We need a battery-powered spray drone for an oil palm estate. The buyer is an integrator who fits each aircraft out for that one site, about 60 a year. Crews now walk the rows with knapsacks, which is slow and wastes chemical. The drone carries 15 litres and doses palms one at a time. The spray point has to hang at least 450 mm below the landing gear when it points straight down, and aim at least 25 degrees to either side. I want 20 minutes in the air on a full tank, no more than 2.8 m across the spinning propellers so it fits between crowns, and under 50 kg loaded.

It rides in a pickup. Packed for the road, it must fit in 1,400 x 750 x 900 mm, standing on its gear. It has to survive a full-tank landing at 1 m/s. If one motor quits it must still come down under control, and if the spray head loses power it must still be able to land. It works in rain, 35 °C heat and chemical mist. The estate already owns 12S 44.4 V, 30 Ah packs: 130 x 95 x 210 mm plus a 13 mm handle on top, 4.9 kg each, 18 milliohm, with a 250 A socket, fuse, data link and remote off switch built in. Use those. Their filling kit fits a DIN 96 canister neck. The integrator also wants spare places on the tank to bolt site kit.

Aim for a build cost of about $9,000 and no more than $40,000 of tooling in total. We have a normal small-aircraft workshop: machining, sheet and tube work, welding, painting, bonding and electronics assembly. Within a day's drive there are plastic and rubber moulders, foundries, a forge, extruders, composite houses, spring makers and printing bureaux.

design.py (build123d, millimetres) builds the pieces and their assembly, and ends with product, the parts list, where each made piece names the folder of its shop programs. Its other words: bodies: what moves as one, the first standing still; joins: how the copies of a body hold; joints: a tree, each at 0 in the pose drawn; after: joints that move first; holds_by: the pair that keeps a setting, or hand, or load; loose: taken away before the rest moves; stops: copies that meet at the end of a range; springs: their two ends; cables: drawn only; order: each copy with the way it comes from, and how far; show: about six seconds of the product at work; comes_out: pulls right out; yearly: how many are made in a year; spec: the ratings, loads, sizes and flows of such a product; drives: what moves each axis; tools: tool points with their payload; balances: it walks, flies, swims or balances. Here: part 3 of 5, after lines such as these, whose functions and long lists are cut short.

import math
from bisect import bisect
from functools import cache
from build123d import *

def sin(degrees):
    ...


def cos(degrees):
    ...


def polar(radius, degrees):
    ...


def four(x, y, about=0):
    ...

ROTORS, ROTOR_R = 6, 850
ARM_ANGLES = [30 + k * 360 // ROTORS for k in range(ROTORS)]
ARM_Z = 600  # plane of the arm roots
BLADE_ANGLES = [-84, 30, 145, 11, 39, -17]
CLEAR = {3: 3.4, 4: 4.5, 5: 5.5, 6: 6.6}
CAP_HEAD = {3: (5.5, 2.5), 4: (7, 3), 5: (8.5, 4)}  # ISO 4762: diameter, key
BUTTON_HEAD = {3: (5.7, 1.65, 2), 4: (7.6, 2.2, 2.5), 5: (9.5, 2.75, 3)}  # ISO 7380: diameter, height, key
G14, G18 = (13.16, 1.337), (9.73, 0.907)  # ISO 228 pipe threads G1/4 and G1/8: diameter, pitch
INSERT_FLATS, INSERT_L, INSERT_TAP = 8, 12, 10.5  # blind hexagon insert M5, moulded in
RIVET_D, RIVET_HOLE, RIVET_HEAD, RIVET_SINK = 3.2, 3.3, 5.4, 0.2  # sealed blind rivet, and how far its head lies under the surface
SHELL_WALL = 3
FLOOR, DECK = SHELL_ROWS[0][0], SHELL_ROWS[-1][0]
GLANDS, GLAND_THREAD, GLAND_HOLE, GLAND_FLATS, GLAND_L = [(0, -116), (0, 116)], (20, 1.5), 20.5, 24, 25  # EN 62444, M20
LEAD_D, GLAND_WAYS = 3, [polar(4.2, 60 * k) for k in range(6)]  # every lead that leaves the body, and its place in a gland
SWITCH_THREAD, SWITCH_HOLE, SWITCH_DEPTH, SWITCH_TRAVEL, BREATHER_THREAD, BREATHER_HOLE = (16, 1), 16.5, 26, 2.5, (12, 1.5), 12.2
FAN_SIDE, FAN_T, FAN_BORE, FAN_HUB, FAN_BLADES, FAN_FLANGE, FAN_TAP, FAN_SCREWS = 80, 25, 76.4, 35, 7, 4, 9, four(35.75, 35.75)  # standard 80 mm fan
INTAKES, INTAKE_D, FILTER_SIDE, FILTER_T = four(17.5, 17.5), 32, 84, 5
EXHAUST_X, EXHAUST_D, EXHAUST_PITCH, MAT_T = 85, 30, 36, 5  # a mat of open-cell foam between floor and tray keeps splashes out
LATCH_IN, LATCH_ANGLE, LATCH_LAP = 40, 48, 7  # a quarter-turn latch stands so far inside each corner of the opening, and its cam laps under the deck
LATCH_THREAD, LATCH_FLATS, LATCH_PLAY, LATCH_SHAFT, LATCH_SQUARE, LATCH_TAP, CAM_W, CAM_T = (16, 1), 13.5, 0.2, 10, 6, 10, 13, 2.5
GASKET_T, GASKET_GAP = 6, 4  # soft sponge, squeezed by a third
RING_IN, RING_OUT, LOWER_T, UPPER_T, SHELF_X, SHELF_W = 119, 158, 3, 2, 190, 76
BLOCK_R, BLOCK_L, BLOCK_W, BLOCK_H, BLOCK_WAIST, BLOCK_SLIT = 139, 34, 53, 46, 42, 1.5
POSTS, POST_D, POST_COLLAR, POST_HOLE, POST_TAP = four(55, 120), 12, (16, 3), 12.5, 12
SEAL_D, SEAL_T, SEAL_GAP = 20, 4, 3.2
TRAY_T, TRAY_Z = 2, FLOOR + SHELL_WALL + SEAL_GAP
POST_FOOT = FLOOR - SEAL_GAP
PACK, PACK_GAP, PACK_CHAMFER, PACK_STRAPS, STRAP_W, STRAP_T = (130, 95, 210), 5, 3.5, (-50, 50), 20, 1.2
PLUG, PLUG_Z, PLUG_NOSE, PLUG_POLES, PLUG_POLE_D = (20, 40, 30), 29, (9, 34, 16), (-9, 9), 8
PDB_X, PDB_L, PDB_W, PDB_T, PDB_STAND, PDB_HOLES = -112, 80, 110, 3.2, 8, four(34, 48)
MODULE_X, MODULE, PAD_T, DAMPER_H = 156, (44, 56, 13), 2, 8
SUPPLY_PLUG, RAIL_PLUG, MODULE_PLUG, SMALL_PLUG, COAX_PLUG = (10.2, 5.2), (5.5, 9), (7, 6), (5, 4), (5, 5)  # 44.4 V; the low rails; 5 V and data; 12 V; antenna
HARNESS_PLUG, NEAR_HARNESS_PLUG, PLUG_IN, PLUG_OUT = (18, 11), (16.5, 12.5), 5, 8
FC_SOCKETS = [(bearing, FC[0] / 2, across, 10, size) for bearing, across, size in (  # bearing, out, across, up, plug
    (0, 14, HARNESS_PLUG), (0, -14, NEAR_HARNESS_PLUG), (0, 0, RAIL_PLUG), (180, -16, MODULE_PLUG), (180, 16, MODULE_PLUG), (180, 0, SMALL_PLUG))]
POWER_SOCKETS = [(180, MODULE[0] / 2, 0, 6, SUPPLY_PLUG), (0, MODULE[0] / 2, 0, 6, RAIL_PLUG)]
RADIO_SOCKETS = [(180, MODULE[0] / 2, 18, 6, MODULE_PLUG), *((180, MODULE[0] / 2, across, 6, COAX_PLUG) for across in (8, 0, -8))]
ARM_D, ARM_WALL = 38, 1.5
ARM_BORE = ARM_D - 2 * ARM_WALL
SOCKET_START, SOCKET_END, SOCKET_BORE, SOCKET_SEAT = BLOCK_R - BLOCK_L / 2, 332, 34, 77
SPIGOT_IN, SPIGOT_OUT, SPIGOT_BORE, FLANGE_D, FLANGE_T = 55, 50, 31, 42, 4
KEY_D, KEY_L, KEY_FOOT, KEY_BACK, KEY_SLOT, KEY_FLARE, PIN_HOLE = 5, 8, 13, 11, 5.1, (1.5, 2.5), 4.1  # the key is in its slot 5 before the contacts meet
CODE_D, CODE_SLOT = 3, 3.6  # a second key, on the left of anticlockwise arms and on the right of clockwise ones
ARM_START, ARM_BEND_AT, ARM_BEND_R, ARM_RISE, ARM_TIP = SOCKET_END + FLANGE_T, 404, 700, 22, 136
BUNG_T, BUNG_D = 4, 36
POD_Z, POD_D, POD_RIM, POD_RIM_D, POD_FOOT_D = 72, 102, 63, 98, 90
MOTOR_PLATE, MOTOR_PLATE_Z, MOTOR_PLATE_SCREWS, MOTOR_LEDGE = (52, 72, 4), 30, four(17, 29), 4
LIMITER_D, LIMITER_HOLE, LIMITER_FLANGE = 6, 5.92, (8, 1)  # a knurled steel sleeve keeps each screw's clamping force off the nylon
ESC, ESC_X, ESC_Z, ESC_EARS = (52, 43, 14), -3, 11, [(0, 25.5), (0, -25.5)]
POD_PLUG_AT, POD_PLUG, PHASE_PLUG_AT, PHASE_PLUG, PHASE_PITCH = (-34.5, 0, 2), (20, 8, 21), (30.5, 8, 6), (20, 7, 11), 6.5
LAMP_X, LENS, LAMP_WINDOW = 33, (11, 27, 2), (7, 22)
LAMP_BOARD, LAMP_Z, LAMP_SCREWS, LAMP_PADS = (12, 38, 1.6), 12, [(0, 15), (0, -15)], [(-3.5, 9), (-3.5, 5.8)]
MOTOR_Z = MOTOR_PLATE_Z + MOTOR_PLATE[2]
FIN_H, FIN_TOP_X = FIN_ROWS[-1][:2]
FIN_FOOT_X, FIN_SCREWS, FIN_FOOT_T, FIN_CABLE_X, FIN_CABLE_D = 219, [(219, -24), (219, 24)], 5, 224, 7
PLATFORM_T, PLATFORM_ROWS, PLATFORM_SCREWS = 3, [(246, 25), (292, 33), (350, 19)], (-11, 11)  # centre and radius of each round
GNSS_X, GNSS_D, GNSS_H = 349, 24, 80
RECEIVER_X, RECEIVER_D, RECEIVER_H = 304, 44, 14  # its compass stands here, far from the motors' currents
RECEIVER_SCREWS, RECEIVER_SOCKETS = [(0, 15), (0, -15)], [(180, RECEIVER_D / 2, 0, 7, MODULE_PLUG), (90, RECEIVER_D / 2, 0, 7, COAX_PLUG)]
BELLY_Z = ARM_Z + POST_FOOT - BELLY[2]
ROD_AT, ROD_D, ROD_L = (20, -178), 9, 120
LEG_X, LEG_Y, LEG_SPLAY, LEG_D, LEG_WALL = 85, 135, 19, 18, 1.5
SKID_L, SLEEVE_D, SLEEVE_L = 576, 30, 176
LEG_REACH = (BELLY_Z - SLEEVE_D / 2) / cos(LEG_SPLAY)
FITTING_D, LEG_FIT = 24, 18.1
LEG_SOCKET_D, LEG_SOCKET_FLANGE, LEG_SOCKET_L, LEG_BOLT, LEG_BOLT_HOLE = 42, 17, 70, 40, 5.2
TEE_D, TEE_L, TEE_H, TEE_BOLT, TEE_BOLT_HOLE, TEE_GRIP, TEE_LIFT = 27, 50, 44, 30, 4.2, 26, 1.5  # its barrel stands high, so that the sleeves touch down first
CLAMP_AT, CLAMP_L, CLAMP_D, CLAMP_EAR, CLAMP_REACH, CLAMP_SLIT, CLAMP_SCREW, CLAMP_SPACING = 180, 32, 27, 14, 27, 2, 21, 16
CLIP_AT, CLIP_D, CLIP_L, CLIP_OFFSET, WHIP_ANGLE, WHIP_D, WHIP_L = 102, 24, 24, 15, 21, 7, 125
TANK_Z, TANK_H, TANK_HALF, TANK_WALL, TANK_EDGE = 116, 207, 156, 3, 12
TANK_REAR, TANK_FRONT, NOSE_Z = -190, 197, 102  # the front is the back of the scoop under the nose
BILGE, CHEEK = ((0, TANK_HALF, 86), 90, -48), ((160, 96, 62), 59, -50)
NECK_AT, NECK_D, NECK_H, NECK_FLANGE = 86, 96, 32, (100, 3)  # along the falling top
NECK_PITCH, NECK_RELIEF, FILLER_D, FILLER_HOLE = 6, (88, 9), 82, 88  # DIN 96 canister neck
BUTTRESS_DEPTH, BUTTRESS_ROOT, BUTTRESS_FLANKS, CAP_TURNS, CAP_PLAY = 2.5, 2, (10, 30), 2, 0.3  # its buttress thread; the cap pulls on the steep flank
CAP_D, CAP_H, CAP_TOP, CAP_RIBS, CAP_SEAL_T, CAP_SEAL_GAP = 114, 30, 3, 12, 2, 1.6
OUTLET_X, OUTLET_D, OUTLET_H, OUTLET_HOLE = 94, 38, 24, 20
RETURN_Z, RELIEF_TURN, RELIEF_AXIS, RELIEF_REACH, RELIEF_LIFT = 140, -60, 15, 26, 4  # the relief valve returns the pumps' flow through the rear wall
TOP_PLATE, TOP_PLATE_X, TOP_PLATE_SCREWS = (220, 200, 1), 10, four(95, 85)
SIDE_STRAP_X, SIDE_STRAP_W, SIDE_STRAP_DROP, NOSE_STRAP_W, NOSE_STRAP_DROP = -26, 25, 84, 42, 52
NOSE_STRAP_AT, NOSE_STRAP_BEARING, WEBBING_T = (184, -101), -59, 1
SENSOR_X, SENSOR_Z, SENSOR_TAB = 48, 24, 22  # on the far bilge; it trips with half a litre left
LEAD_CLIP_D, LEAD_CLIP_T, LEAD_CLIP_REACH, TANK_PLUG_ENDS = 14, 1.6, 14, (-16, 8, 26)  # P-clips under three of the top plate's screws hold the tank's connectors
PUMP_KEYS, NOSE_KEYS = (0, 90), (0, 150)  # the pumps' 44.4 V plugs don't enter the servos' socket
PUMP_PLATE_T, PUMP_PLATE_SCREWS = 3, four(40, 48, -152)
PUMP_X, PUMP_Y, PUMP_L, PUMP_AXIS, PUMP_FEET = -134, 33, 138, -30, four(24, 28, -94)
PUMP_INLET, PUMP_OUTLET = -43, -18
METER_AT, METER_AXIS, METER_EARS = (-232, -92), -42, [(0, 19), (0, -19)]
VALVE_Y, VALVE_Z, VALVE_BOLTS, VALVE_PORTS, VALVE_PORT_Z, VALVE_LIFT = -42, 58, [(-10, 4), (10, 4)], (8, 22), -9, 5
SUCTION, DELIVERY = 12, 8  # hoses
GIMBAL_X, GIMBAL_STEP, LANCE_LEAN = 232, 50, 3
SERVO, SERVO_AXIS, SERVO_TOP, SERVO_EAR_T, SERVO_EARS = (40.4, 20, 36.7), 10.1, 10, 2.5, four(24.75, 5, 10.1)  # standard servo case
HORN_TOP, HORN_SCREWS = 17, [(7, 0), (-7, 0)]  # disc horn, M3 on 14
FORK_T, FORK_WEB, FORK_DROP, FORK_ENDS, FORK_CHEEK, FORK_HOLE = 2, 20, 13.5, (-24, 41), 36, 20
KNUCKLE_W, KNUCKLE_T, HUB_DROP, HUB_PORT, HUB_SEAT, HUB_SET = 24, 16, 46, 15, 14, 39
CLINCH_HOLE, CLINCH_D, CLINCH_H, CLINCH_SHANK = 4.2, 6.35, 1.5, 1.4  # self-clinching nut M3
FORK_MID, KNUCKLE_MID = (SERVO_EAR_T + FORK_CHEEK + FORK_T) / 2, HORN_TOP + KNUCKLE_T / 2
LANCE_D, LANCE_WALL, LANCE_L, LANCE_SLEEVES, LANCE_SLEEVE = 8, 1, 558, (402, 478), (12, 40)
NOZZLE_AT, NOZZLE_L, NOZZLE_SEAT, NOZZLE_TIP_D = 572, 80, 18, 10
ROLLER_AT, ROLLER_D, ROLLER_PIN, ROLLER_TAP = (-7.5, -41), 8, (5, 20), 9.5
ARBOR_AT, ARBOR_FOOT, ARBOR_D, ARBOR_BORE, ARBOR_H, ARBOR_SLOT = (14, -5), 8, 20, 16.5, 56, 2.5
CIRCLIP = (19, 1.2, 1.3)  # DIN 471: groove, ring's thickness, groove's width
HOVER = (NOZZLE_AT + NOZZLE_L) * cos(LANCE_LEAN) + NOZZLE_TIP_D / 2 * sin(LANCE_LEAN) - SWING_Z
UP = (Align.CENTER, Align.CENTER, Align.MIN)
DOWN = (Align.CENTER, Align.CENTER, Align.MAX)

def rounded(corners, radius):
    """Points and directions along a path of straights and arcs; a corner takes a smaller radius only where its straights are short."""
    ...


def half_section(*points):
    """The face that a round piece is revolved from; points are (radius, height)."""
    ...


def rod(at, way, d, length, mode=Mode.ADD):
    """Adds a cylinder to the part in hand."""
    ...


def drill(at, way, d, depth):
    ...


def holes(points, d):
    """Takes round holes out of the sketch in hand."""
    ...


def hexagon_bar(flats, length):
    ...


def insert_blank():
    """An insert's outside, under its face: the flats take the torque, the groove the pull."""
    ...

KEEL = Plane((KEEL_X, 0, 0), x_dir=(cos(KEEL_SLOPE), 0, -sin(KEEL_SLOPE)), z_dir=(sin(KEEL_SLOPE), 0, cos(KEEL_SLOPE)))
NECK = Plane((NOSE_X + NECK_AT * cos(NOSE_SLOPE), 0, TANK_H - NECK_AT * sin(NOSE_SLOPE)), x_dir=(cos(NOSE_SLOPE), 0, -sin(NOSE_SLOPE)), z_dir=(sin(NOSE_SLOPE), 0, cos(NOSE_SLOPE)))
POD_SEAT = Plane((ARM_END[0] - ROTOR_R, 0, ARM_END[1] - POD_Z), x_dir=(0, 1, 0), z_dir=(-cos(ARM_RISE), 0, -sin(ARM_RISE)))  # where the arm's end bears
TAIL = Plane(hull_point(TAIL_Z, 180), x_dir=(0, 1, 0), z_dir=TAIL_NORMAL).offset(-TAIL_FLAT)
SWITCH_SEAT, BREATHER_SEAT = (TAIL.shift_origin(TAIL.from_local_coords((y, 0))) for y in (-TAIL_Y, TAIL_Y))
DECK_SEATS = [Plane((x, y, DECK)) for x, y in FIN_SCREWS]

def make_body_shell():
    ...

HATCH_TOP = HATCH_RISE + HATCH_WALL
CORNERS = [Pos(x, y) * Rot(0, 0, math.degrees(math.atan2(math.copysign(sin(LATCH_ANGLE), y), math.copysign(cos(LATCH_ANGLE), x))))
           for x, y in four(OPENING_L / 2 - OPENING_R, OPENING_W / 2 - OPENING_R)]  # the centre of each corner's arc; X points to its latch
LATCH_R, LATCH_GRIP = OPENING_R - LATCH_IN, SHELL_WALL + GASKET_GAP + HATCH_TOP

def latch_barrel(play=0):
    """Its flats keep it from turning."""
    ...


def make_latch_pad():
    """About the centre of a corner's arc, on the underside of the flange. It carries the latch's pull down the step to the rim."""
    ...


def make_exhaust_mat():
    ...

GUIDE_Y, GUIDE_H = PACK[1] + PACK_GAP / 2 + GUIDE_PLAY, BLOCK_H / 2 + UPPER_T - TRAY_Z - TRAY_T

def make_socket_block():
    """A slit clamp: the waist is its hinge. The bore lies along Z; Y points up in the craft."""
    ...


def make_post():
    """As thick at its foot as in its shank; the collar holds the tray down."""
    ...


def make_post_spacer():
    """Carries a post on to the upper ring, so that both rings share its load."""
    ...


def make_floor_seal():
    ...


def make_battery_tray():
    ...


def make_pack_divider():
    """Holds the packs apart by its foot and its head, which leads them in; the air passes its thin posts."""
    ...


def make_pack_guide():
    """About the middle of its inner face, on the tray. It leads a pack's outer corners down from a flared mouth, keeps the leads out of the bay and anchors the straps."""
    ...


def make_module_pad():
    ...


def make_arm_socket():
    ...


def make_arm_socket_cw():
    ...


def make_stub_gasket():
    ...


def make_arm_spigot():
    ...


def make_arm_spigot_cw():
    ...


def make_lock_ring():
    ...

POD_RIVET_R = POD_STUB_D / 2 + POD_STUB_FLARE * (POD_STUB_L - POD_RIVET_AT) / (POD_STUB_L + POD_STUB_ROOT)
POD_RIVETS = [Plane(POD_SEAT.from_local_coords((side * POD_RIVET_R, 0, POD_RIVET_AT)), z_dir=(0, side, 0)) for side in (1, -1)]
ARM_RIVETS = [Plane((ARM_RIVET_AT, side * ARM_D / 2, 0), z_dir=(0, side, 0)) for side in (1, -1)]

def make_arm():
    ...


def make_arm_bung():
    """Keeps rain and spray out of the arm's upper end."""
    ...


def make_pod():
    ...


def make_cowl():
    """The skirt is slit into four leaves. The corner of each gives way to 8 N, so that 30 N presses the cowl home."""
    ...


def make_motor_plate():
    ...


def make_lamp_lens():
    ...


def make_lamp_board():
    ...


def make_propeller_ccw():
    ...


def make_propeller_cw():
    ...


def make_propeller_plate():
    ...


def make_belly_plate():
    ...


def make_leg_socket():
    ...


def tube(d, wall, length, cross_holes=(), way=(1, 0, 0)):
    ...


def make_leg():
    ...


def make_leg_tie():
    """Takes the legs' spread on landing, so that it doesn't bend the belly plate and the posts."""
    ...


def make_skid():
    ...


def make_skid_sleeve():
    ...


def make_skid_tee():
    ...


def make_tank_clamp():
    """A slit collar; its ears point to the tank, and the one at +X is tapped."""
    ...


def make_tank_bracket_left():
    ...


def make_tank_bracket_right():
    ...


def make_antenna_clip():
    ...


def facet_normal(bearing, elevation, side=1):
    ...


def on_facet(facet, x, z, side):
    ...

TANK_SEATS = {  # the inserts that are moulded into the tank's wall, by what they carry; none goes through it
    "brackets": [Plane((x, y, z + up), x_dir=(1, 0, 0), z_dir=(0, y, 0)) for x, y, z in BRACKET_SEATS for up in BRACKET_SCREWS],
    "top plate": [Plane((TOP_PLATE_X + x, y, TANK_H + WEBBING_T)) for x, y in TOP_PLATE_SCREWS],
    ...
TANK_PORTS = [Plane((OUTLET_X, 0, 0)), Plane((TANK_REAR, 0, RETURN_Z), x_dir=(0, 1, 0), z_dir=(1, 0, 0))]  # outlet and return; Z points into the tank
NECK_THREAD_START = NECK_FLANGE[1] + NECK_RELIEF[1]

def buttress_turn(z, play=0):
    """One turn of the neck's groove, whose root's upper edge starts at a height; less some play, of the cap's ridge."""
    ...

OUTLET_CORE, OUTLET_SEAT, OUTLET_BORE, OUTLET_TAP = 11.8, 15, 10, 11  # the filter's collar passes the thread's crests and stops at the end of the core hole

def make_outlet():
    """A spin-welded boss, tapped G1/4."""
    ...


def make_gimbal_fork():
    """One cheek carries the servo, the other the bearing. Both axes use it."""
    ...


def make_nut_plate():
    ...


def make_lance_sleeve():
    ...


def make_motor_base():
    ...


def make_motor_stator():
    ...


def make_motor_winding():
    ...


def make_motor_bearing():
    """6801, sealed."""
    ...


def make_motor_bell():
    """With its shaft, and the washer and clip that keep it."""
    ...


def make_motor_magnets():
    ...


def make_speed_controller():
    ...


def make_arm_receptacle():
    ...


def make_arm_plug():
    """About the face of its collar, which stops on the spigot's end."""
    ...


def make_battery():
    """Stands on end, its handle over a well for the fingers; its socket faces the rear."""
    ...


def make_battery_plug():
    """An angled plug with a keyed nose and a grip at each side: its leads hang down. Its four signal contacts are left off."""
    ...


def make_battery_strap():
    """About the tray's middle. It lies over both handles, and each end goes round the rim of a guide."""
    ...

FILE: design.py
def xt_pair(long, wide, high):
    """A mated pair of keyed power connectors, upright, the poles along Y."""
    with BuildPart() as part:
        with BuildSketch() as outline:
            Rectangle(wide, long)
            chamfer(outline.vertices().group_by(Axis.Y)[0], wide / 3)
        extrude(amount=high)
    return part.part


def plug(size):
    """A keyed, latching plug, about the face of its socket; its lead leaves along X."""
    with BuildPart() as part:
        with BuildSketch(Plane.YZ.offset(-PLUG_IN)) as outline:
            if size == COAX_PLUG:
                Circle(size[0] / 2)
            else:
                Rectangle(*size)
                chamfer(outline.vertices().group_by(Axis.Y)[0], 1.5)
        extrude(amount=PLUG_IN + PLUG_OUT)
    return part.part


def socket_at(bearing, out, across, up, _):
    return Rot(0, 0, bearing) * Pos(out, across, up)


def socket_rooms(sockets):
    return [socket_at(*socket) * plug(socket[-1]) for socket in sockets]


def module(size, sockets, ears=()):
    """A sealed electronics case with rounded corners."""
    with BuildPart() as part:
        with BuildSketch():
            RectangleRounded(*size[:2], 4)
        extrude(amount=size[2])
        chamfer(part.edges().group_by(Axis.Z)[-1], 1)
        for x, y in ears:
            with BuildSketch():
                with Locations((x - math.copysign(2, x), y)):
                    SlotCenterToCenter(4, 8)
                holes([(x, y)], 3.2)
            extrude(amount=2)
        add(socket_rooms(sockets), mode=Mode.SUBTRACT)
    return part.part


def make_receiver():
    """A flat puck with a rounded upper edge."""
    with BuildPart() as part:
        Cylinder(RECEIVER_D / 2, RECEIVER_H, align=UP)
        fillet(part.edges().sort_by(Axis.Z)[-1], 3.5)
        add(socket_rooms(RECEIVER_SOCKETS), mode=Mode.SUBTRACT)
        for x, y in RECEIVER_SCREWS:
            drill((x, y, 0), (0, 0, 1), 3, 6)
    return part.part


def make_stop_switch():
    """About the face that seals on the tail."""
    r = SWITCH_THREAD[0] / 2
    with BuildPart() as part:
        revolve(half_section((0, -SWITCH_DEPTH), (r - 1, -SWITCH_DEPTH), (r - 1, -15), (r, -15), (r, 0), (9, 0), (9, 1.2), (8.2, 2), (6.1, 2), (6.1, -0.5 - SWITCH_TRAVEL), (0, -0.5 - SWITCH_TRAVEL)), Axis.Z)
    return part.part


def make_stop_button():
    with BuildPart() as part:
        rod((0, 0, -0.5), (0, 0, 1), 12, 2.8)
        fillet(part.edges().sort_by(Axis.Z)[-1], 0.25)
    return part.part


def make_breather():
    """About the face that seals on the tail. A membrane under its cap passes air and no water, and a tube leads on to the barometer, so that it reads the air outside."""
    with BuildPart() as part:
        add(hexagon_bar(17, 6))
        rod((0, 0, 0), (0, 0, -1), BREATHER_THREAD[0], 10)
        drill((0, 0, -10), (0, 0, 1), 4, 14.5)
        for k in range(6):
            drill((0, 0, 3), (*polar(1, 30 + 60 * k), 0), 1.8, 10)
    return part.part


def make_fan_frame():
    """About its inlet face; the air flows along Z."""
    with BuildPart() as part:
        with BuildSketch(Plane.XY, Plane.XY.offset(FAN_T - FAN_FLANGE)):
            RectangleRounded(FAN_SIDE, FAN_SIDE, 3.5)
        extrude(amount=FAN_FLANGE)
        Cylinder(FAN_SIDE / 2 - 0.2, FAN_T, align=UP)
        with Locations(*FAN_SCREWS):
            Cylinder(4, FAN_TAP, align=UP)
            Hole(2)
        Hole(FAN_BORE / 2)
        with BuildSketch(Plane.XY.offset(FAN_T)):  # the motor's base and its struts
            Circle(FAN_HUB / 2)
            for turn in (0, 90):
                Rectangle(FAN_BORE + 1, 4, rotation=turn)
        extrude(amount=-3)
    return part.part


def make_fan_rotor():
    low, high = 3, FAN_T - 3.4
    with BuildPart() as part:
        rod((0, 0, low), (0, 0, 1), FAN_HUB, high - low)
        with Locations((0, 0, (low + high) / 2)):
            with PolarLocations((FAN_HUB + FAN_BORE) / 4 - 2.5, FAN_BLADES):
                Box((FAN_BORE - FAN_HUB) / 2 + 1, 20, 1.2, rotation=(45, 0, 0))
    return part.part


def make_fan_filter():
    """About the face that seals on the tail. The mat behind its slats is left off."""
    room = FILTER_SIDE - 16
    with BuildPart() as part:
        with BuildSketch():
            RectangleRounded(FILTER_SIDE, FILTER_SIDE, 6)
            holes(FAN_SCREWS, CLEAR[4])
        extrude(amount=FILTER_T)
        with BuildSketch():
            RectangleRounded(room, room, 12)
        extrude(amount=FILTER_T - 1.5, mode=Mode.SUBTRACT)
        with BuildSketch():
            with GridLocations(0, 6, 1, 10):
                Rectangle(room - 8, 4.5)
        extrude(amount=FILTER_T, mode=Mode.SUBTRACT)
    return part.part


def make_latch_housing():
    """About the face that seals on the hatch."""
    with BuildPart() as part:
        Cone(11, 10, 3, align=UP)
        extrude(latch_barrel(), LATCH_GRIP - LATCH_PLAY, dir=(0, 0, -1))
        Hole((LATCH_SHAFT + LATCH_PLAY) / 2)
    return part.part


def make_latch_wing():
    """The wing is a bail, and lies folded flat round its hub; the shaft ends in a square for the cam."""
    with BuildPart() as part:
        rod((0, 0, 3.1), (0, 0, 1), 18, 3.9)
        with BuildSketch(Plane.XY.offset(4)):
            Circle(18)
            Circle(14, mode=Mode.SUBTRACT)
            split(bisect_by=Plane.YZ)
            SlotOverall(36, 4, rotation=90)
        extrude(amount=3)
        rod((0, 0, 3.1), (0, 0, -1), LATCH_SHAFT, LATCH_GRIP + 3.1)
        with Locations((0, 0, -LATCH_GRIP)):
            Box(LATCH_SQUARE, LATCH_SQUARE, CAM_T - LATCH_PLAY, align=DOWN)
        drill((0, 0, -LATCH_GRIP - CAM_T), (0, 0, 1), 4, LATCH_TAP)
    return part.part

def make_latch_cam():
    """About its upper face, whose bevelled edges ride under the deck."""
    reach = LATCH_IN + LATCH_LAP
    with BuildPart() as part:
        with BuildSketch():
            with Locations(((reach - CAM_W / 2) / 2, 0)):
                RectangleRounded(reach + CAM_W / 2, CAM_W, 3)
            Rectangle(LATCH_SQUARE + 0.1, LATCH_SQUARE + 0.1, mode=Mode.SUBTRACT)
        extrude(amount=-CAM_T)
        with BuildSketch(Plane.YZ.offset(LATCH_IN / 2)):
            for side in (1, -1):
                Polygon(*[(side * (CAM_W / 2 - 4.5), 0), (side * CAM_W / 2, 0.5 - CAM_T), (side * CAM_W / 2, 0)][::side], align=None)
        extrude(amount=reach, mode=Mode.SUBTRACT)
    return part.part


def tank_socket(keys):
    """About its clip; the plug comes along Z."""
    back, face, _ = TANK_PLUG_ENDS
    with BuildPart() as part:
        rod((0, 0, back), (0, 0, 1), LEAD_CLIP_D, face - back)
        chamfer(part.edges().sort_by(Axis.Z)[0], 2)
        add(tank_plug(keys), mode=Mode.SUBTRACT)
    return part.part


def tank_plug(keys):
    _, face, back = TANK_PLUG_ENDS
    with BuildPart() as part:
        rod((0, 0, face), (0, 0, 1), LEAD_CLIP_D, back - face)
        chamfer(part.edges().sort_by(Axis.Z)[-1], 2)
        rod((0, 0, face), (0, 0, -1), 9, 8)
        with Locations(*[Rot(0, 0, angle) * Pos(4.5, 0, face) for angle in keys]):
            Box(2, 2, 8, align=DOWN)
    return part.part


def make_damper():
    """Rubber mount with a stud at the foot and a thread in the head."""
    with BuildPart() as part:
        Cylinder(4, DAMPER_H, align=UP)
        rod((0, 0, 0), (0, 0, -1), 3, 3)
        drill((0, 0, DAMPER_H), (0, 0, -1), 3, 5)
    return part.part


def make_grommet():
    """Seals the receiver's lead in the deck."""
    r, t = FIN_CABLE_D / 2, SHELL_WALL
    with BuildPart() as part:
        revolve(half_section((LEAD_D / 2, 1.5), (r + 1, 1.5), (r + 1.5, 0), (r, 0), (r, -t - 0.2), (r + 0.7, -t - 0.2), (r - 0.5, -t - 2), (LEAD_D / 2, -t - 2)), Axis.Z)
    return part.part


def make_gland():
    """About the face that seals on the floor; its cap squeezes an insert with six ways."""
    with BuildPart() as part:
        revolve(half_section((0, -GLAND_L), (8, -GLAND_L), (11, 5 - GLAND_L), (11, 0), (GLAND_THREAD[0] / 2, 0), (GLAND_THREAD[0] / 2, 7), (7, 7), (7, -12), (0, -12)), Axis.Z)
        for z, high in ((-4, 4), (-18, 10)):
            with BuildSketch(Plane.XY.offset(z)):
                RegularPolygon(GLAND_FLATS / 2, 6, major_radius=False)
                Circle(7, mode=Mode.SUBTRACT)
            extrude(amount=high)
        with Locations(*GLAND_WAYS):
            Hole(LEAD_D / 2)
    return part.part


def make_lead_clip():
    """About its screw; the loop lies toward +Y and takes a connector along X."""
    r = LEAD_CLIP_D / 2 + LEAD_CLIP_T
    with BuildPart() as part:
        with BuildSketch(Plane.YZ):
            with Locations((LEAD_CLIP_REACH, r)):
                Circle(r)
            with Locations((-6, 0)):
                Rectangle(LEAD_CLIP_REACH + 6, LEAD_CLIP_T, align=(Align.MIN, Align.MIN))
            holes([(LEAD_CLIP_REACH, r)], LEAD_CLIP_D)
        extrude(amount=6, both=True)
        Hole(CLEAR[5] / 2)
    return part.part


def make_gnss_antenna():
    with BuildPart() as part:
        Cylinder(GNSS_D / 2, GNSS_H, align=UP)
        fillet(part.edges().sort_by(Axis.Z)[-1], 3)
        rod((0, 0, 0), (0, 0, -1), 6, PLATFORM_T + 8)
    return part.part


def make_rod_antenna():
    with BuildPart() as part:
        revolve(half_section((0, -ROD_L), (ROD_D / 2 - 1.5, -ROD_L), (ROD_D / 2 - 0.5, 2 - ROD_L), (ROD_D / 2, -20), (6, -18), (6, 0), (3, 0), (3, 20), (0, 20)), Axis.Z)
    return part.part


def make_whip_antenna():
    with BuildPart() as part:
        revolve(half_section((0, -4), (WHIP_D / 2, -4), (WHIP_D / 2, 50), (2, WHIP_L - 2), (1, WHIP_L), (0, WHIP_L)), Axis.Z)
    return part.part


def make_skid_cap():
    with BuildPart() as part:
        revolve(half_section((0, -14), (7, -14), (LEG_D / 2 - LEG_WALL, -13), (LEG_D / 2 - LEG_WALL, 0), (SLEEVE_D / 2, 0), (SLEEVE_D / 2, 8), (0, 8)), Axis.Z)
        fillet(part.edges().filter_by(GeomType.CIRCLE).sort_by(Axis.Z)[-1], 6)
    return part.part


def strap(width, *path):
    """Webbing whose middle follows a path in the XZ plane."""
    with BuildPart() as part:
        with BuildLine(Plane.XZ) as line:
            FilletPolyline(*path, radius=TANK_EDGE + 0.5)
        with BuildSketch(Plane(line.line @ 0, x_dir=(0, 1, 0), z_dir=line.line % 0)):
            Rectangle(width, WEBBING_T)
        sweep()
    return part.part


def make_side_strap():
    half = TANK_HALF + WEBBING_T / 2
    return strap(SIDE_STRAP_W, (-half, -SIDE_STRAP_DROP), (-half, 0), (half, 0), (half, -SIDE_STRAP_DROP))


def make_nose_strap():
    return strap(NOSE_STRAP_W, (-170, 0), (2, 0), (16, -NOSE_STRAP_DROP))


def make_tank_cap():
    """About the face that bears on the seal."""
    r, low = CAP_D / 2 - 3, CAP_TOP - CAP_H
    with BuildPart() as part:
        revolve(half_section((0, 0), (NECK_D / 2 + CAP_PLAY, 0), (NECK_D / 2 + CAP_PLAY, low + 1), (NECK_D / 2 + 1, low), (r + 3, low), (r + 3, low + 3), (r - 2, low + 5), (r - 2, CAP_TOP - 2), (r - 4, CAP_TOP),
                             (14, CAP_TOP), (12, CAP_TOP + 4), (0, CAP_TOP + 4)), Axis.Z)
        with BuildSketch(Plane.XY.offset(low)):  # grip ribs
            with PolarLocations(r - 0.5, CAP_RIBS):
                RectangleRounded(6, 11, 2)
        extrude(amount=CAP_H - 3)
        with PolarLocations(31, 6):
            Box(38, 3, CAP_TOP + 2, align=UP)
        drill((0, 0, 0), (0, 0, 1), 18, 4)
        Hole(0.75)  # vent
        for k in range(CAP_TURNS):
            add(buttress_turn(NECK_THREAD_START + k * NECK_PITCH - NECK_H - CAP_SEAL_GAP, CAP_PLAY))
    return part.part


def make_outlet_filter():
    """Its collar lies between the elbow's stem and the step in the outlet's bore."""
    r, bore, collar, foot, shoulder = OUTLET_BORE / 2 - 0.1, OUTLET_BORE / 2 - 1, 11.2 / 2, 6 - OUTLET_H, OUTLET_SEAT - OUTLET_H - 0.1
    with BuildPart() as part:
        revolve(half_section((bore, foot), (collar, foot), (collar, shoulder), (r, shoulder), (r, 19.5), (r - 0.5, 20), (0, 20), (0, 19), (bore, 19)), Axis.Z)
        with Locations((0, 0, 9)):
            with PolarLocations(bore, 6):
                Box(3, 2.6, 16, mode=Mode.SUBTRACT)
    return part.part


def make_level_sensor():
    with BuildPart() as part:
        Cylinder(14, 12, align=UP)
        with BuildSketch():
            with Locations((SENSOR_TAB / 2, 0)):
                SlotCenterToCenter(SENSOR_TAB, 13)
            holes([(SENSOR_TAB, 0)], CLEAR[5])
        extrude(amount=3)
    return part.part


def make_pump():
    """About the top of its feet, above the face of its head."""
    axis = lambda x: (x, 0, PUMP_AXIS)
    with BuildPart() as part:
        with BuildSketch(Plane.YZ):
            with Locations((0, PUMP_AXIS)):
                RectangleRounded(56, 54, 16)
        extrude(amount=-42)
        chamfer(part.faces().sort_by(Axis.X)[-1].edges(), 2)
        rod(axis(-42), (-1, 0, 0), 46, PUMP_L - 42)
        for x in (-46, -54, -84, -92, -100, -126):  # cooling ribs and the controller's cap
            rod(axis(x), (-1, 0, 0), 52, 12 if x < -120 else 4)
        with Locations((-94, 0, 0)):
            Box(58, 65, 3, align=DOWN)
            Box(58, 20, 10, align=DOWN)
        for x, y in PUMP_FEET:
            drill((x, y, 0), (0, 0, -1), CLEAR[3], 4)
        for z, d in ((PUMP_INLET, G14[0]), (PUMP_OUTLET, G18[0])):
            drill((0, 0, z), (-1, 0, 0), d, 10)
        drill((-10, 0, PUMP_INLET), (0, 0, 1), 7, PUMP_OUTLET - PUMP_INLET)  # the diaphragm's chamber
        for x, d, length in ((-16, 6.06, 104), (-22, 30, 14), (-58, 25, 46)):  # bearings, crank room and air gap
            drill(axis(x), (-1, 0, 0), d, length)
        drill(axis(-30), (0, 0, 1), 2, 30)  # breather
    return part.part


def make_pump_rotor():
    with BuildPart() as part:
        rod((-16.1, 0, 0), (-1, 0, 0), 6, 103.8)
        rod((-24, 0, 1.5), (-1, 0, 0), 22, 10)  # the eccentric that works the diaphragm
        rod((-59, 0, 0), (-1, 0, 0), 24, 44)
    return part.part


HOSE_STOP = 10  # from a fitting's stem to the end of its hose
FITTINGS = {SUCTION: (G14[0], 16, 21, 17.5, 30), DELIVERY: (G18[0], 12, 14.5, 14, 23)}  # thread, hexagon, body, height of the hose, reach


def push_in(hose, ways):
    """A swivelling push-in elbow (one way) or tee (two), on its seat; hoses go in along X."""
    thread, flats, body, high, reach = FITTINGS[hose]
    with BuildPart() as part:
        rod((0, 0, 0), (0, 0, -1), thread, 6)
        with BuildSketch():
            RegularPolygon(flats / 2, 6, major_radius=False)
        extrude(amount=5)
        rod((0, 0, 5), (0, 0, 1), body - 4, high + body / 2 - 7)
        for way in ways:
            rod((0, 0, high), (way, 0, 0), body - 5, reach)
            rod((way * 8, 0, high), (way, 0, 0), body, reach - 12)
            rod((way * (reach - 2), 0, high), (way, 0, 0), body - 1, 2)
        for way in ways:
            drill((0, 0, high), (way, 0, 0), hose - 3, reach)
            drill((way * HOSE_STOP, 0, high), (way, 0, 0), hose, reach)
        drill((0, 0, -6), (0, 0, 1), hose - 3.5, high + 8)
    return part.part


def make_relief_valve():
    """On its seat, like an elbow; the hose comes along X, and the spring's housing with its knob lies opposite."""
    axis = lambda x: (x, 0, RELIEF_AXIS)
    with BuildPart() as part:
        rod((0, 0, 0), (0, 0, -1), G14[0], 6)
        add(hexagon_bar(16, 5))
        rod((0, 0, 5), (0, 0, 1), 14, RELIEF_AXIS - 5)
        for x, d, length in ((RELIEF_REACH, 14.5, 16), (10, 17, 38), (-28, 20, 8)):
            rod(axis(x), (-1, 0, 0), d, length)
        drill(axis(RELIEF_REACH), (-1, 0, 0), DELIVERY, 14)
        drill(axis(RELIEF_REACH), (-1, 0, 0), 5, RELIEF_REACH)
        drill(axis(3), (-1, 0, 0), 8.06, 12 + RELIEF_LIFT)
        drill((0, 0, -6), (0, 0, 1), 5.5, RELIEF_AXIS + 6)
    return part.part


def make_relief_poppet():
    """Its spring is left off."""
    with BuildPart() as part:
        rod((3, 0, RELIEF_AXIS), (-1, 0, 0), 8, 12)
    return part.part


METER_PORT = (-22, 0, METER_AXIS - 36)


def make_flow_meter():
    with BuildPart() as part:
        with BuildSketch():
            SlotCenterToCenter(2 * METER_EARS[0][1], 12, rotation=90)
            holes(METER_EARS, CLEAR[3])
        extrude(amount=-3)
        Box(18, 10, -METER_AXIS, align=DOWN)
        rod((-12, 0, METER_AXIS), (1, 0, 0), 30, 24)  # the turbine's housing
        rod((-30, 0, METER_AXIS), (1, 0, 0), 17, 62)
        rod(METER_PORT, (0, 0, 1), 15, 36)
        drill(METER_PORT, (0, 0, 1), G18[0], 8)
        drill(METER_PORT, (0, 0, 1), 5, 37)
        drill((32, 0, METER_AXIS), (-1, 0, 0), DELIVERY, 14)
        drill((32, 0, METER_AXIS), (-1, 0, 0), 5.5, 56)
    return part.part


def make_valve_body():
    """About the middle of its back; both push-in ports look toward the gimbal."""
    with BuildPart() as part:
        with BuildSketch(Plane.XY.offset(-16)):
            RectangleRounded(30, 42, 5, align=(Align.MIN, Align.CENTER))
        extrude(amount=25)
        chamfer(part.edges().group_by(Axis.Z)[0], 2)
        for y, z in VALVE_BOLTS:
            drill((0, y, z), (1, 0, 0), CLEAR[5], 30)
        for x in VALVE_PORTS:
            drill((x, 21, VALVE_PORT_Z), (0, -1, 0), DELIVERY, 14)
            drill((x, 21, VALVE_PORT_Z), (0, -1, 0), 4.8, 24)
            drill((x, 0, VALVE_PORT_Z), (0, 0, 1), 4.4, 5.5 - VALVE_PORT_Z)
        drill((VALVE_PORTS[0], 0, 3), (1, 0, 0), 4, VALVE_PORTS[1] - VALVE_PORTS[0])
        drill((15, 0, 0), (0, 0, 1), 6.06, 10)
    return part.part


def make_valve_plunger():
    with BuildPart() as part:
        rod((15, 0, 0), (0, 0, 1), 6, 22)
    return part.part


def make_valve_coil():
    with BuildPart() as part:
        with BuildSketch(Plane.XY.offset(9)):
            with Locations((15, 0)):
                RectangleRounded(28, 34, 4)
        extrude(amount=23)
        with Locations(*[(29, y, 21) for y in (-7, 7)], *[(15, y, 21) for y in (-17, 17)]):
            Box(4, 4, 17, mode=Mode.SUBTRACT)
        drill((15, 0, 9), (0, 0, 1), 6.06, 13 + VALVE_LIFT)
    return part.part


def make_servo_case():
    with BuildPart() as part:
        with BuildSketch(Plane.XY.offset(SERVO_TOP)):
            with Locations((SERVO_AXIS, 0)):
                RectangleRounded(*SERVO[:2], 1)
        extrude(amount=-SERVO[2])
        with BuildSketch():
            with Locations((SERVO_AXIS, 0)):
                RectangleRounded(54.5, SERVO[1], 1.6)
            holes(SERVO_EARS, 4.4)
        extrude(amount=SERVO_EAR_T)
        for x, d in ((0, 13), (8, 10)):
            rod((x, 0, SERVO_TOP), (0, 0, 1), d, 1.6)
        drill((0, 0, SERVO_TOP - 0.4), (0, 0, 1), 6, 3)
    return part.part


def make_servo_output():
    """The spline with its disc horn."""
    with BuildPart() as part:
        revolve(half_section((0, SERVO_TOP - 0.35), (2.95, SERVO_TOP - 0.35), (2.95, 12.1), (4.5, 12.1), (4.5, HORN_TOP - 3), (10, HORN_TOP - 3), (10, HORN_TOP), (0, HORN_TOP)), Axis.Z)
        with Locations(*HORN_SCREWS):
            Hole(1.5)
    return part.part


def make_nozzle():
    """Push-in body, anti-drip valve at the side, and the cap with its cone tip; Z points the way of the spray."""
    with BuildPart() as part:
        revolve(half_section((0, 0), (8, 0), (10, 3), (10, 22), (8.5, 24), (8.5, 52), (12, 54), (12, 70), (8, NOZZLE_L - 3), (NOZZLE_TIP_D / 2, NOZZLE_L), (0, NOZZLE_L)), Axis.Z)
        for x, d, length in ((0, 19, 14), (12, 27, 13), (25, 17, 12)):
            rod((x, 0, 36), (1, 0, 0), d, length)
        for d, depth in ((LANCE_D, 4), (LANCE_D - 0.1, NOZZLE_SEAT), (5, NOZZLE_L - 4), (2, NOZZLE_L)):  # mouth, collet, passage and orifice
            drill((0, 0, 0), (0, 0, 1), d, depth)
    return part.part


def hose(d, radius, *corners):
    """Polyurethane hose along a path with rounded corners; it runs straight on into a fitting at each end."""
    path = rounded(corners, radius)
    grip = FITTINGS[d][4] - HOSE_STOP + 1
    path = [(path[0][0] - path[0][1] * grip, path[0][1]), *path, (path[-1][0] + path[-1][1] * grip, path[-1][1])]
    with BuildPart() as part:
        with BuildLine() as line:
            for (a, way), (b, next_way) in zip(path, path[1:]):
                Line(a, b) if (way - next_way).length < 1e-6 else TangentArc(a, b, tangent=way)
        with BuildSketch(Plane(path[0][0], z_dir=path[0][1])):
            Circle(d / 2)
            Circle(d / 2 - 1.5, mode=Mode.SUBTRACT)
        sweep(path=line.wire())
    return part.part


# ======== standard parts

def shank(d, length, tip):
    return [(0, -length), (d / 2 - tip, -length), (d / 2, tip - length), (d / 2, 0)]


def hex_socket(top, flats, depth):
    return extrude(Pos(0, 0, top) * RegularPolygon(flats / 2, 6, major_radius=False), -depth)


def cap_screw(d, length):
    head, key = CAP_HEAD[d]
    recess = hex_socket(d, key, 0.55 * d)
    with BuildPart() as part:
        revolve(half_section(*shank(d, length, 0.12 * d), (head / 2, 0), (head / 2, 0.9 * d), (head / 2 - 0.09 * d, d), (0, d)), Axis.Z)
        add(recess, mode=Mode.SUBTRACT)
    return part.part


def button_screw(d, length):
    head, high, key = BUTTON_HEAD[d]
    recess = hex_socket(high, key, 0.6 * high)
    with BuildPart() as part:
        revolve(half_section(*shank(d, length, 0.12 * d), (head / 2, 0), (head / 2, 0.15 * high), (0.45 * head, 0.4 * high), (0.21 * head, high), (0, high)), Axis.Z)
        add(recess, mode=Mode.SUBTRACT)
    return part.part


def tapping_screw(d, length):
    with BuildPart() as part:
        revolve(half_section((0, -length), (0.1 * d, -length), (d / 2, 0.8 * d - length), (d / 2, 0), (0.95 * d, 0), (0.95 * d, 0.48 * d), (0.62 * d, 0.83 * d), (0, 0.83 * d)), Axis.Z)
        with Locations((0, 0, 0.83 * d)):
            for turn in (0, 90):
                Box(d, 0.2 * d, 0.9 * d, rotation=(0, 0, turn), mode=Mode.SUBTRACT)
    return part.part


def set_screw(length):
    recess = hex_socket(0, 1.5, 2.3)
    with BuildPart() as part:
        revolve(half_section(*shank(3, length, 0.36), (0, 0)), Axis.Z)
        add(recess, mode=Mode.SUBTRACT)
    return part.part


def make_roller_pin():
    """A shoulder screw, about the end of its shoulder."""
    d, long = ROLLER_PIN
    recess = hex_socket(long + 4, 2.5, 2)
    with BuildPart() as part:
        revolve(half_section(*shank(4, 8, 0.5), (d / 2, 0), (d / 2, long), (4.5, long), (4.5, long + 3.6), (4.1, long + 4), (0, long + 4)), Axis.Z)
        add(recess, mode=Mode.SUBTRACT)
    return part.part


def hexagon(d, flats, high, collar=0):
    """A nut or a standoff; a collar holds a nylon insert."""
    with BuildPart() as part:
        with BuildSketch():
            RegularPolygon(flats / 2, 6, major_radius=False)
        extrude(amount=high)
        if collar:
            with Locations((0, 0, high)):
                Cone(flats / 2 - 0.2, flats / 2 - 0.7, collar, align=UP)
        Hole(d / 2)
    return part.part


def make_insert():
    with BuildPart() as part:
        add(insert_blank())
        drill((0, 0, 0), (0, 0, -1), 5, INSERT_TAP)
    return part.part


def blind_rivet(grip):
    """As set, about the surface that it is sunk into."""
    r, head = RIVET_D / 2, RIVET_HEAD / 2
    with BuildPart() as part:
        revolve(half_section((0.9, -RIVET_SINK), (head, -RIVET_SINK), (r, r - head - RIVET_SINK), (r, -grip), (r + 0.6, -grip - 0.3), (r + 0.6, -grip - 1.2), (r, -grip - 2), (r, -grip - 4),
                             (0, -grip - 4), (0, -2), (0.9, -2)), Axis.Z)
    return part.part


def make_limiter():
    r, flange = LIMITER_D / 2, LIMITER_FLANGE[0] / 2
    with BuildPart() as part:
        revolve(half_section((2.15, -LIMITER_FLANGE[1]), (flange, -LIMITER_FLANGE[1]), (flange, 0), (r, 0), (r, MOTOR_LEDGE - 0.3), (r - 0.3, MOTOR_LEDGE), (2.15, MOTOR_LEDGE)), Axis.Z)
    return part.part


def make_circlip():
    inner = CIRCLIP[0] / 2
    with BuildPart() as part:
        with BuildSketch():
            with Locations((0, 0.5)):
                Circle(inner + 2.1)
            Rectangle(11.6, 2 * inner, align=(Align.CENTER, Align.MAX))
            Circle(inner + 4, mode=Mode.INTERSECT)
            Circle(inner, mode=Mode.SUBTRACT)
            Rectangle(3.6, 2 * inner, align=(Align.CENTER, Align.MAX), mode=Mode.SUBTRACT)
            holes([(x, -inner - 1.4) for x in (-3.8, 3.8)], 2)
        extrude(amount=CIRCLIP[1])
    return part.part


def make_stow_stop():
    with BuildPart() as part:
        Cone(4.2, 5, FORK_WEB - FORK_T - KNUCKLE_W / 2, align=DOWN)
    return part.part


def make_clinch_nut():
    """About the sheet's face; the shank points into the sheet."""
    with BuildPart() as part:
        revolve(half_section((1.5, -CLINCH_H), (CLINCH_D / 2, -CLINCH_H), (CLINCH_D / 2, 0), (CLINCH_HOLE / 2, 0), (CLINCH_HOLE / 2, CLINCH_SHANK), (1.5, CLINCH_SHANK)), Axis.Z)
    return part.part


def dowel(d):
    with BuildPart() as part:
        Cylinder(d / 2, KEY_L, align=UP)
        chamfer(part.edges().filter_by(GeomType.CIRCLE), d / 10)
    return part.part


def o_ring(bore, cord):
    with BuildPart() as part:
        Torus((bore + cord) / 2, cord / 2)
    return part.part


def ring(bore, outside, high):
    return tube(outside, (outside - bore) / 2, high)


# ======== where everything stands

def at(origin, z_dir=(0, 0, 1), x_dir=None):
    return Location(Plane(origin, x_dir=x_dir, z_dir=z_dir))


def spot(frame, x=0, y=0, z=0):
    return (frame * Pos(x, y, z)).position


def heading(frame, x, y, z):
    return spot(frame, x, y, z) - frame.position


FLIP = Rot(180, 0, 0)
CRAFT = Pos(0, 0, HOVER)
BODY, BELLY_PLATE, TANK = CRAFT * Pos(0, 0, ARM_Z), CRAFT * Pos(0, 0, BELLY_Z), CRAFT * Pos(0, 0, TANK_Z)
ARMS = [BODY * Rot(0, 0, a) for a in ARM_ANGLES]
LOCKS = [arm * at((SOCKET_END, 0, 0), (1, 0, 0), (0, 1, 0)) for arm in ARMS]
PODS = [arm * Pos(ROTOR_R, 0, POD_Z) for arm in ARMS]
MOTORS = [pod * Pos(0, 0, MOTOR_Z) for pod in PODS]
BELLS = [motor * Rot(0, 0, blade - a) for motor, blade, a in zip(MOTORS, BLADE_ANGLES, ARM_ANGLES)]
LAMPS = [pod * Pos(LAMP_X, 0, LAMP_Z + LAMP_BOARD[2]) for pod in PODS]
ESCS = [pod * Pos(0, 0, ESC_Z) for pod in PODS]
BUNGS = [pod * Location(POD_SEAT) * Pos(0, 0, BUNG_T + 1) * FLIP for pod in PODS]
HANDS = [(-1) ** k for k in range(ROTORS)]  # 1 turns anticlockwise
RIVETS = {"Spigot rivet": [arm * Pos(ARM_START, 0, 0) * Location(seat) for arm in ARMS for seat in ARM_RIVETS], "Pod rivet": [pod * Location(seat) for pod in PODS for seat in POD_RIVETS]}

TRAY_TOP, RING_LOW, RING_HIGH = TRAY_Z + TRAY_T, -BLOCK_H / 2, BLOCK_H / 2 + UPPER_T
PDB = BODY * Pos(PDB_X, 0, TRAY_TOP + PDB_STAND)
XT90, XT30 = (21, 10, 28), (10.2, 5.2, 18)
GUIDES = [BODY * Rot(0, 0, turn) * Pos(0, GUIDE_Y, TRAY_TOP) for turn in (0, 180)]
CONTROLLER = BODY * Pos(-MODULE_X, 0, RING_LOW + DAMPER_H)
SHELVES = [BODY * Pos(-MODULE_X, 0, RING_HIGH), BODY * Pos(MODULE_X, 0, RING_LOW)]
POWER_MODULE, RADIO = (shelf * Pos(0, 0, PAD_T) for shelf in SHELVES)
PACKS = [BODY * Pos(0, side * (PACK[1] + PACK_GAP) / 2, TRAY_TOP) for side in (1, -1)]
PLUGS = [pack * Pos(-PACK[0] / 2, 0, PLUG_Z - TRAY_TOP) for pack in PACKS]
FIN = BODY * Pos(0, 0, DECK)
HATCH = FIN * Pos(0, 0, GASKET_GAP)
LATCHES = [HATCH * corner * Pos(LATCH_R, 0, HATCH_TOP) for corner in CORNERS]
PLATFORM = FIN * Pos(0, 0, FIN_H)
RECEIVER = PLATFORM * Pos(RECEIVER_X, 0, PLATFORM_T)
SWITCH, BREATHER = BODY * Location(SWITCH_SEAT), BODY * Location(BREATHER_SEAT)
FILTER = BODY * Location(TAIL)
FAN = FILTER * Pos(0, 0, -SHELL_WALL) * FLIP
MODULES = {"Flight controller-1": (CONTROLLER, FC_SOCKETS), "Power module-1": (POWER_MODULE, POWER_SOCKETS), "Radio-1": (RADIO, RADIO_SOCKETS), "RTK receiver-1": (RECEIVER, RECEIVER_SOCKETS)}
SIGNAL_PLUGS = {kind: [(name, frame * socket_at(*socket)) for name, (frame, sockets) in MODULES.items() for socket in sockets if socket[-1] == size]
                for kind, size in (("Harness plug", HARNESS_PLUG), ("Near harness plug", NEAR_HARNESS_PLUG), ("Supply plug", SUPPLY_PLUG), ("Rail plug", RAIL_PLUG), ("Fan plug", SMALL_PLUG),
                                   ("Module plug", MODULE_PLUG), ("Coax plug", COAX_PLUG))}

LEG_SIDES = [math.copysign(1, y) for _, y in four(LEG_X, LEG_Y)]
LEGS = [BELLY_PLATE * at((x, y, 0), (0, -side * sin(LEG_SPLAY), cos(LEG_SPLAY)), (side, 0, 0)) for (x, y), side in zip(four(LEG_X, LEG_Y), LEG_SIDES)]
TEES = [leg * Pos(0, 0, -LEG_REACH) for leg in LEGS]
CLAMPS = [leg * Pos(0, 0, -CLAMP_AT) * Rot(0, 90 - 90 * side, 0) for leg, side in zip(LEGS, LEG_SIDES)]
CLIPS = [leg * Pos(0, 0, -CLIP_AT) for leg in LEGS[2:]]
SKIDS = [at(spot(tee) - Vector(LEG_X, 0, 0), (1, 0, 0), heading(tee, 0, 1, 0)) for tee in TEES[:2]]
SKID_ENDS = [skid * end * Pos(0, 0, SKID_L / 2) for end in (Pos(), FLIP) for skid in SKIDS]
TIES = [BELLY_PLATE * at((end * (LEG_X + FITTING_D / 2), 0, -LEG_BOLT * cos(LEG_SPLAY)), (end, 0, 0), (0, 0, 1)) for end in (1, -1)]
TIE_BOLTS = [at(spot(leg, z=-LEG_BOLT), (x, 0, 0)) for leg, (x, _) in zip(LEGS, four(LEG_X, LEG_Y))]
CROSS_BOLTS = [*(tee * at((0, 0, TEE_BOLT), (1, 0, 0)) for tee in TEES), *(tee * at((0, 0, 0), (0, 1, 0)) for tee in TEES)]

SEATS = {name: [TANK * Location(seat) for seat in seats] for name, seats in TANK_SEATS.items()}
FILLER = TANK * Location(NECK) * Pos(0, 0, NECK_H)
SENSOR = TANK * at(on_facet(BILGE, SENSOR_X, SENSOR_Z, 1).origin, facet_normal(*BILGE[1:]), (-1, 0, 0))
PLATE_SEATS = [seat * Pos(0, 0, TOP_PLATE[2]) for seat in SEATS["top plate"]]
LEAD_CLIPS = {k: at(spot(PLATE_SEATS[k]), x_dir=(side, 0, 0)) for k, side in ((0, 1), (2, 1), (3, -1))}  # far front, far rear, near rear
TANK_CONNECTORS = {k: at(spot(clip, 0, LEAD_CLIP_REACH, LEAD_CLIP_D / 2 + LEAD_CLIP_T), (-clip.position.X, 0, 0), (0, 0, 1)) for k, clip in LEAD_CLIPS.items()}
PORTS = [TANK * Location(seat) for seat in TANK_PORTS]
RELIEF = PORTS[1] * at((0, 0, -OUTLET_H), (0, 0, -1), (*polar(1, RELIEF_TURN), 0))
PUMP_PLATE = TANK * Location(KEEL) * Pos(0, 0, -PUMP_PLATE_T)
PUMPS = [PUMP_PLATE * Pos(PUMP_X, side * PUMP_Y, -DAMPER_H) for side in (-1, 1)]
METER = PUMP_PLATE * Pos(*METER_AT)
VALVE = TANK * Pos(TANK_FRONT, VALVE_Y, VALVE_Z)
ROLL = TANK * at((GIMBAL_X, 0, NOSE_Z - FORK_WEB), (1, 0, 0), (0, 1, 0))
SWING = ROLL * at((KNUCKLE_MID, -GIMBAL_STEP, KNUCKLE_MID), (-1, 0, 0), (0, 0, 1))
GIMBALS, HORNS = [ROLL, SWING], [ROLL, SWING * Rot(0, 0, LANCE_LEAN)]
ARBOR, ROLLER = SWING * Pos(ARBOR_AT), HORNS[1] * Pos(*ROLLER_AT, HORN_TOP + KNUCKLE_T)
LANCE = HORNS[1] * at((0, 0, KNUCKLE_MID), (0, -1, 0), (1, 0, 0))
NOZZLE = LANCE * Pos(0, 0, NOZZLE_AT) * Rot(0, 0, 135)

SUCTION_ELBOWS = [TANK * at((OUTLET_X, 0, -OUTLET_H), (0, 0, -1), (0, 1, 0)), PUMPS[0] * at((0, 0, PUMP_INLET), (1, 0, 0), (0, 1, 0))]
SUCTION_TEE = PUMPS[1] * at((0, 0, PUMP_INLET), (1, 0, 0), (0, 1, 0))
DELIVERY_TEES = [pump * at((0, 0, PUMP_OUTLET), (1, 0, 0), (0, side, 0)) for pump, side in zip(PUMPS, (-1, 1))]
DELIVERY_ELBOWS = [METER * at(METER_PORT, (0, 0, -1), (*polar(1, 35), 0)), HORNS[1] * at((-KNUCKLE_W / 2, -HUB_PORT, KNUCKLE_MID), (-1, 0, 0), (0, -1, 0))]


def port(fitting, size, out=None):
    """A point on the axis of a fitting's hose, so far from its stem, or just outside its collar."""
    return spot(fitting, out or FITTINGS[size][4] + 1, 0, FITTINGS[size][3])

def make_suction_hose():
    return hose(SUCTION, 45, port(SUCTION_ELBOWS[0], SUCTION), port(SUCTION_ELBOWS[0], SUCTION, 115), port(SUCTION_TEE, SUCTION, 115 - PUMP_Y), port(SUCTION_TEE, SUCTION))


def make_suction_link():
    return tube(SUCTION, 1.5, 2 * (PUMP_Y - HOSE_STOP))


def make_delivery_link():
    return tube(DELIVERY, 1.5, 2 * (PUMP_Y - HOSE_STOP))


def make_meter_hose():
    return hose(DELIVERY, 26, port(DELIVERY_TEES[0], DELIVERY), port(DELIVERY_TEES[0], DELIVERY, -METER_AT[1] - PUMP_Y), spot(METER, 52, 0, METER_AXIS), spot(METER, 32, 0, METER_AXIS))


def make_bypass_hose():
    return hose(DELIVERY, 30, port(DELIVERY_TEES[1], DELIVERY), port(DELIVERY_TEES[1], DELIVERY, 58), spot(CRAFT, -175, 86, 150),
                spot(RELIEF, RELIEF_REACH + 45, 0, RELIEF_AXIS), spot(RELIEF, RELIEF_REACH, 0, RELIEF_AXIS))


def make_valve_hose():
    return hose(DELIVERY, 220, port(DELIVERY_ELBOWS[0], DELIVERY), port(DELIVERY_ELBOWS[0], DELIVERY, 36), spot(CRAFT, -92, -16, -12), spot(CRAFT, 45, 45, 92), spot(CRAFT, 175, 72, 108),
                spot(VALVE, VALVE_PORTS[0], 98, VALVE_PORT_Z), spot(VALVE, VALVE_PORTS[0], 21, VALVE_PORT_Z))


if __name__ == "__main__":
    pod, cowl, arm, bung, lock_ring = make_pod(), make_cowl(), make_arm(), make_arm_bung(), make_lock_ring()
    socket, socket_cw, spigot, spigot_cw = make_arm_socket(), make_arm_socket_cw(), make_arm_spigot(), make_arm_spigot_cw()
    block, post, floor_seal, pad, motor_plate, lens, lamp = make_socket_block(), make_post(), make_floor_seal(), make_module_pad(), make_motor_plate(), make_lamp_lens(), make_lamp_board()
    propeller_ccw, propeller_cw, propeller_plate = make_propeller_ccw(), make_propeller_cw(), make_propeller_plate()
    leg_socket, leg, skid, tee, skid_sleeve, clamp, clip = make_leg_socket(), make_leg(), make_skid(), make_skid_tee(), make_skid_sleeve(), make_tank_clamp(), make_antenna_clip()
    left_bracket, right_bracket, fork, lance_sleeve = make_tank_bracket_left(), make_tank_bracket_right(), make_gimbal_fork(), make_lance_sleeve()
    post_spacer, tie, outlet, pump_socket, pump_plug = make_post_spacer(), make_leg_tie(), make_outlet(), tank_socket(PUMP_KEYS), tank_plug(PUMP_KEYS)
    base, stator, winding, motor_bearing, bell, magnets = make_motor_base(), make_motor_stator(), make_motor_winding(), make_motor_bearing(), make_motor_bell(), make_motor_magnets()
    esc, receptacle, arm_plug, key, spigot_seal, stub_gasket = make_speed_controller(), make_arm_receptacle(), make_arm_plug(), dowel(KEY_D), o_ring(32, 1.5), make_stub_gasket()
    gland, lead_clip, clinch_nut, nut_plate, limiter, ring_screw = make_gland(), make_lead_clip(), make_clinch_nut(), make_nut_plate(), make_limiter(), set_screw(6)
    pin, spigot_rivet, pod_rivet = dowel(CODE_D), blind_rivet((ARM_D - SPIGOT_BORE) / 2), blind_rivet(POD_RIVET_R - ARM_BORE / 2)
    rail_plug, module_plug, small_plug, coax_plug, tee_8 = plug(RAIL_PLUG), plug(MODULE_PLUG), plug(SMALL_PLUG), plug(COAX_PLUG), push_in(DELIVERY, [1, -1])
    pod_plug, phase_plug, latch_pad, latch_nut = xt_pair(*POD_PLUG), xt_pair(*PHASE_PLUG), make_latch_pad(), hexagon(LATCH_THREAD[0], 19, 2.5)
    latch_housing, latch_wing, latch_cam = make_latch_housing(), make_latch_wing(), make_latch_cam()
    guide, battery, battery_plug, battery_strap, xt90, xt30 = make_pack_guide(), make_battery(), make_battery_plug(), make_battery_strap(), xt_pair(*XT90), xt_pair(*XT30)
    damper, insert, whip, skid_cap = make_damper(), make_insert(), make_whip_antenna(), make_skid_cap()
    pump, pump_rotor, servo, horn, elbow_12, elbow_8 = make_pump(), make_pump_rotor(), make_servo_case(), make_servo_output(), push_in(SUCTION, [1]), push_in(DELIVERY, [1])
    inner_ring, outer_ring, spacer = ring(5, 8.5, 5), ring(8.5, 16, 5), ring(5.2, 8, 4)
    standoff_m3, nut_m4, nut_m5, nut_m6, gland_nut = hexagon(3, 5.5, PDB_STAND), hexagon(4, 7, 3.2, 1.8), hexagon(5, 8, 4.7, 1.5), hexagon(6, 10, 5.2, 1.8), hexagon(GLAND_THREAD[0], GLAND_FLATS, 3)
    button_3x6, button_3x8, button_4x8, button_4x10, button_4x16 = (button_screw(*size) for size in ((3, 6), (3, 8), (4, 8), (4, 10), (4, 16)))
    button_3x10, button_5x10, button_5x12 = button_screw(3, 10), button_screw(5, 10), button_screw(5, 12)
    cap_3x10, cap_3x16, cap_4x10, cap_4x16, cap_4x35 = (cap_screw(*size) for size in ((3, 10), (3, 16), (4, 10), (4, 16), (4, 35)))
    cap_5x16, cap_5x35, cap_5x40, cap_5x60 = (cap_screw(5, length) for length in (16, 35, 40, 60))
    tapping_29, tapping_22 = tapping_screw(2.9, 9.5), tapping_screw(2.2, 6.5)

    assembly = Compound(children=[
        BELLY_PLATE * make_belly_plate(),  # Belly plate-1
        BODY * make_body_shell(),  # Body shell-1
        *[BODY * Location(seat) * insert for seat in DECK_SEATS],  # Deck insert
        *[BODY * Pos(x, y, z) * floor_seal for z in (POST_FOOT + SEAL_T / 2, TRAY_Z - SEAL_T / 2) for x, y in POSTS],  # Floor seal
        *[BODY * Pos(x, y, FLOOR) * gland for x, y in GLANDS],  # Gland
        *[BODY * Pos(x, y, FLOOR + SHELL_WALL) * gland_nut for x, y in GLANDS],  # Gland nut
        FIN * Pos(FIN_CABLE_X, 0) * make_grommet(),  # Grommet-1
        SWITCH * make_stop_switch(),  # Stop switch-1
        SWITCH * make_stop_button(),  # Stop button-1
        SWITCH * Pos(0, 0, -SHELL_WALL) * FLIP * hexagon(SWITCH_THREAD[0], 18, 3),  # Switch nut-1
        BREATHER * make_breather(),  # Breather-1
        BREATHER * Pos(0, 0, -SHELL_WALL) * FLIP * hexagon(BREATHER_THREAD[0], 17, 5),  # Breather nut-1
        FAN * make_fan_frame(),  # Fan frame-1
        FAN * make_fan_rotor(),  # Fan rotor-1
        FILTER * make_fan_filter(),  # Fan filter-1
        *[FILTER * Pos(x, y, FILTER_T) * button_4x16 for x, y in FAN_SCREWS],  # Fan screw
        BODY * Pos(0, 0, TRAY_Z) * make_battery_tray(),  # Battery tray-1
        BODY * Pos(EXHAUST_X, 0, TRAY_Z - (SEAL_GAP + MAT_T) / 2) * make_exhaust_mat(),  # Exhaust mat-1
        BODY * Pos(0, 0, TRAY_TOP) * make_pack_divider(),  # Pack divider-1
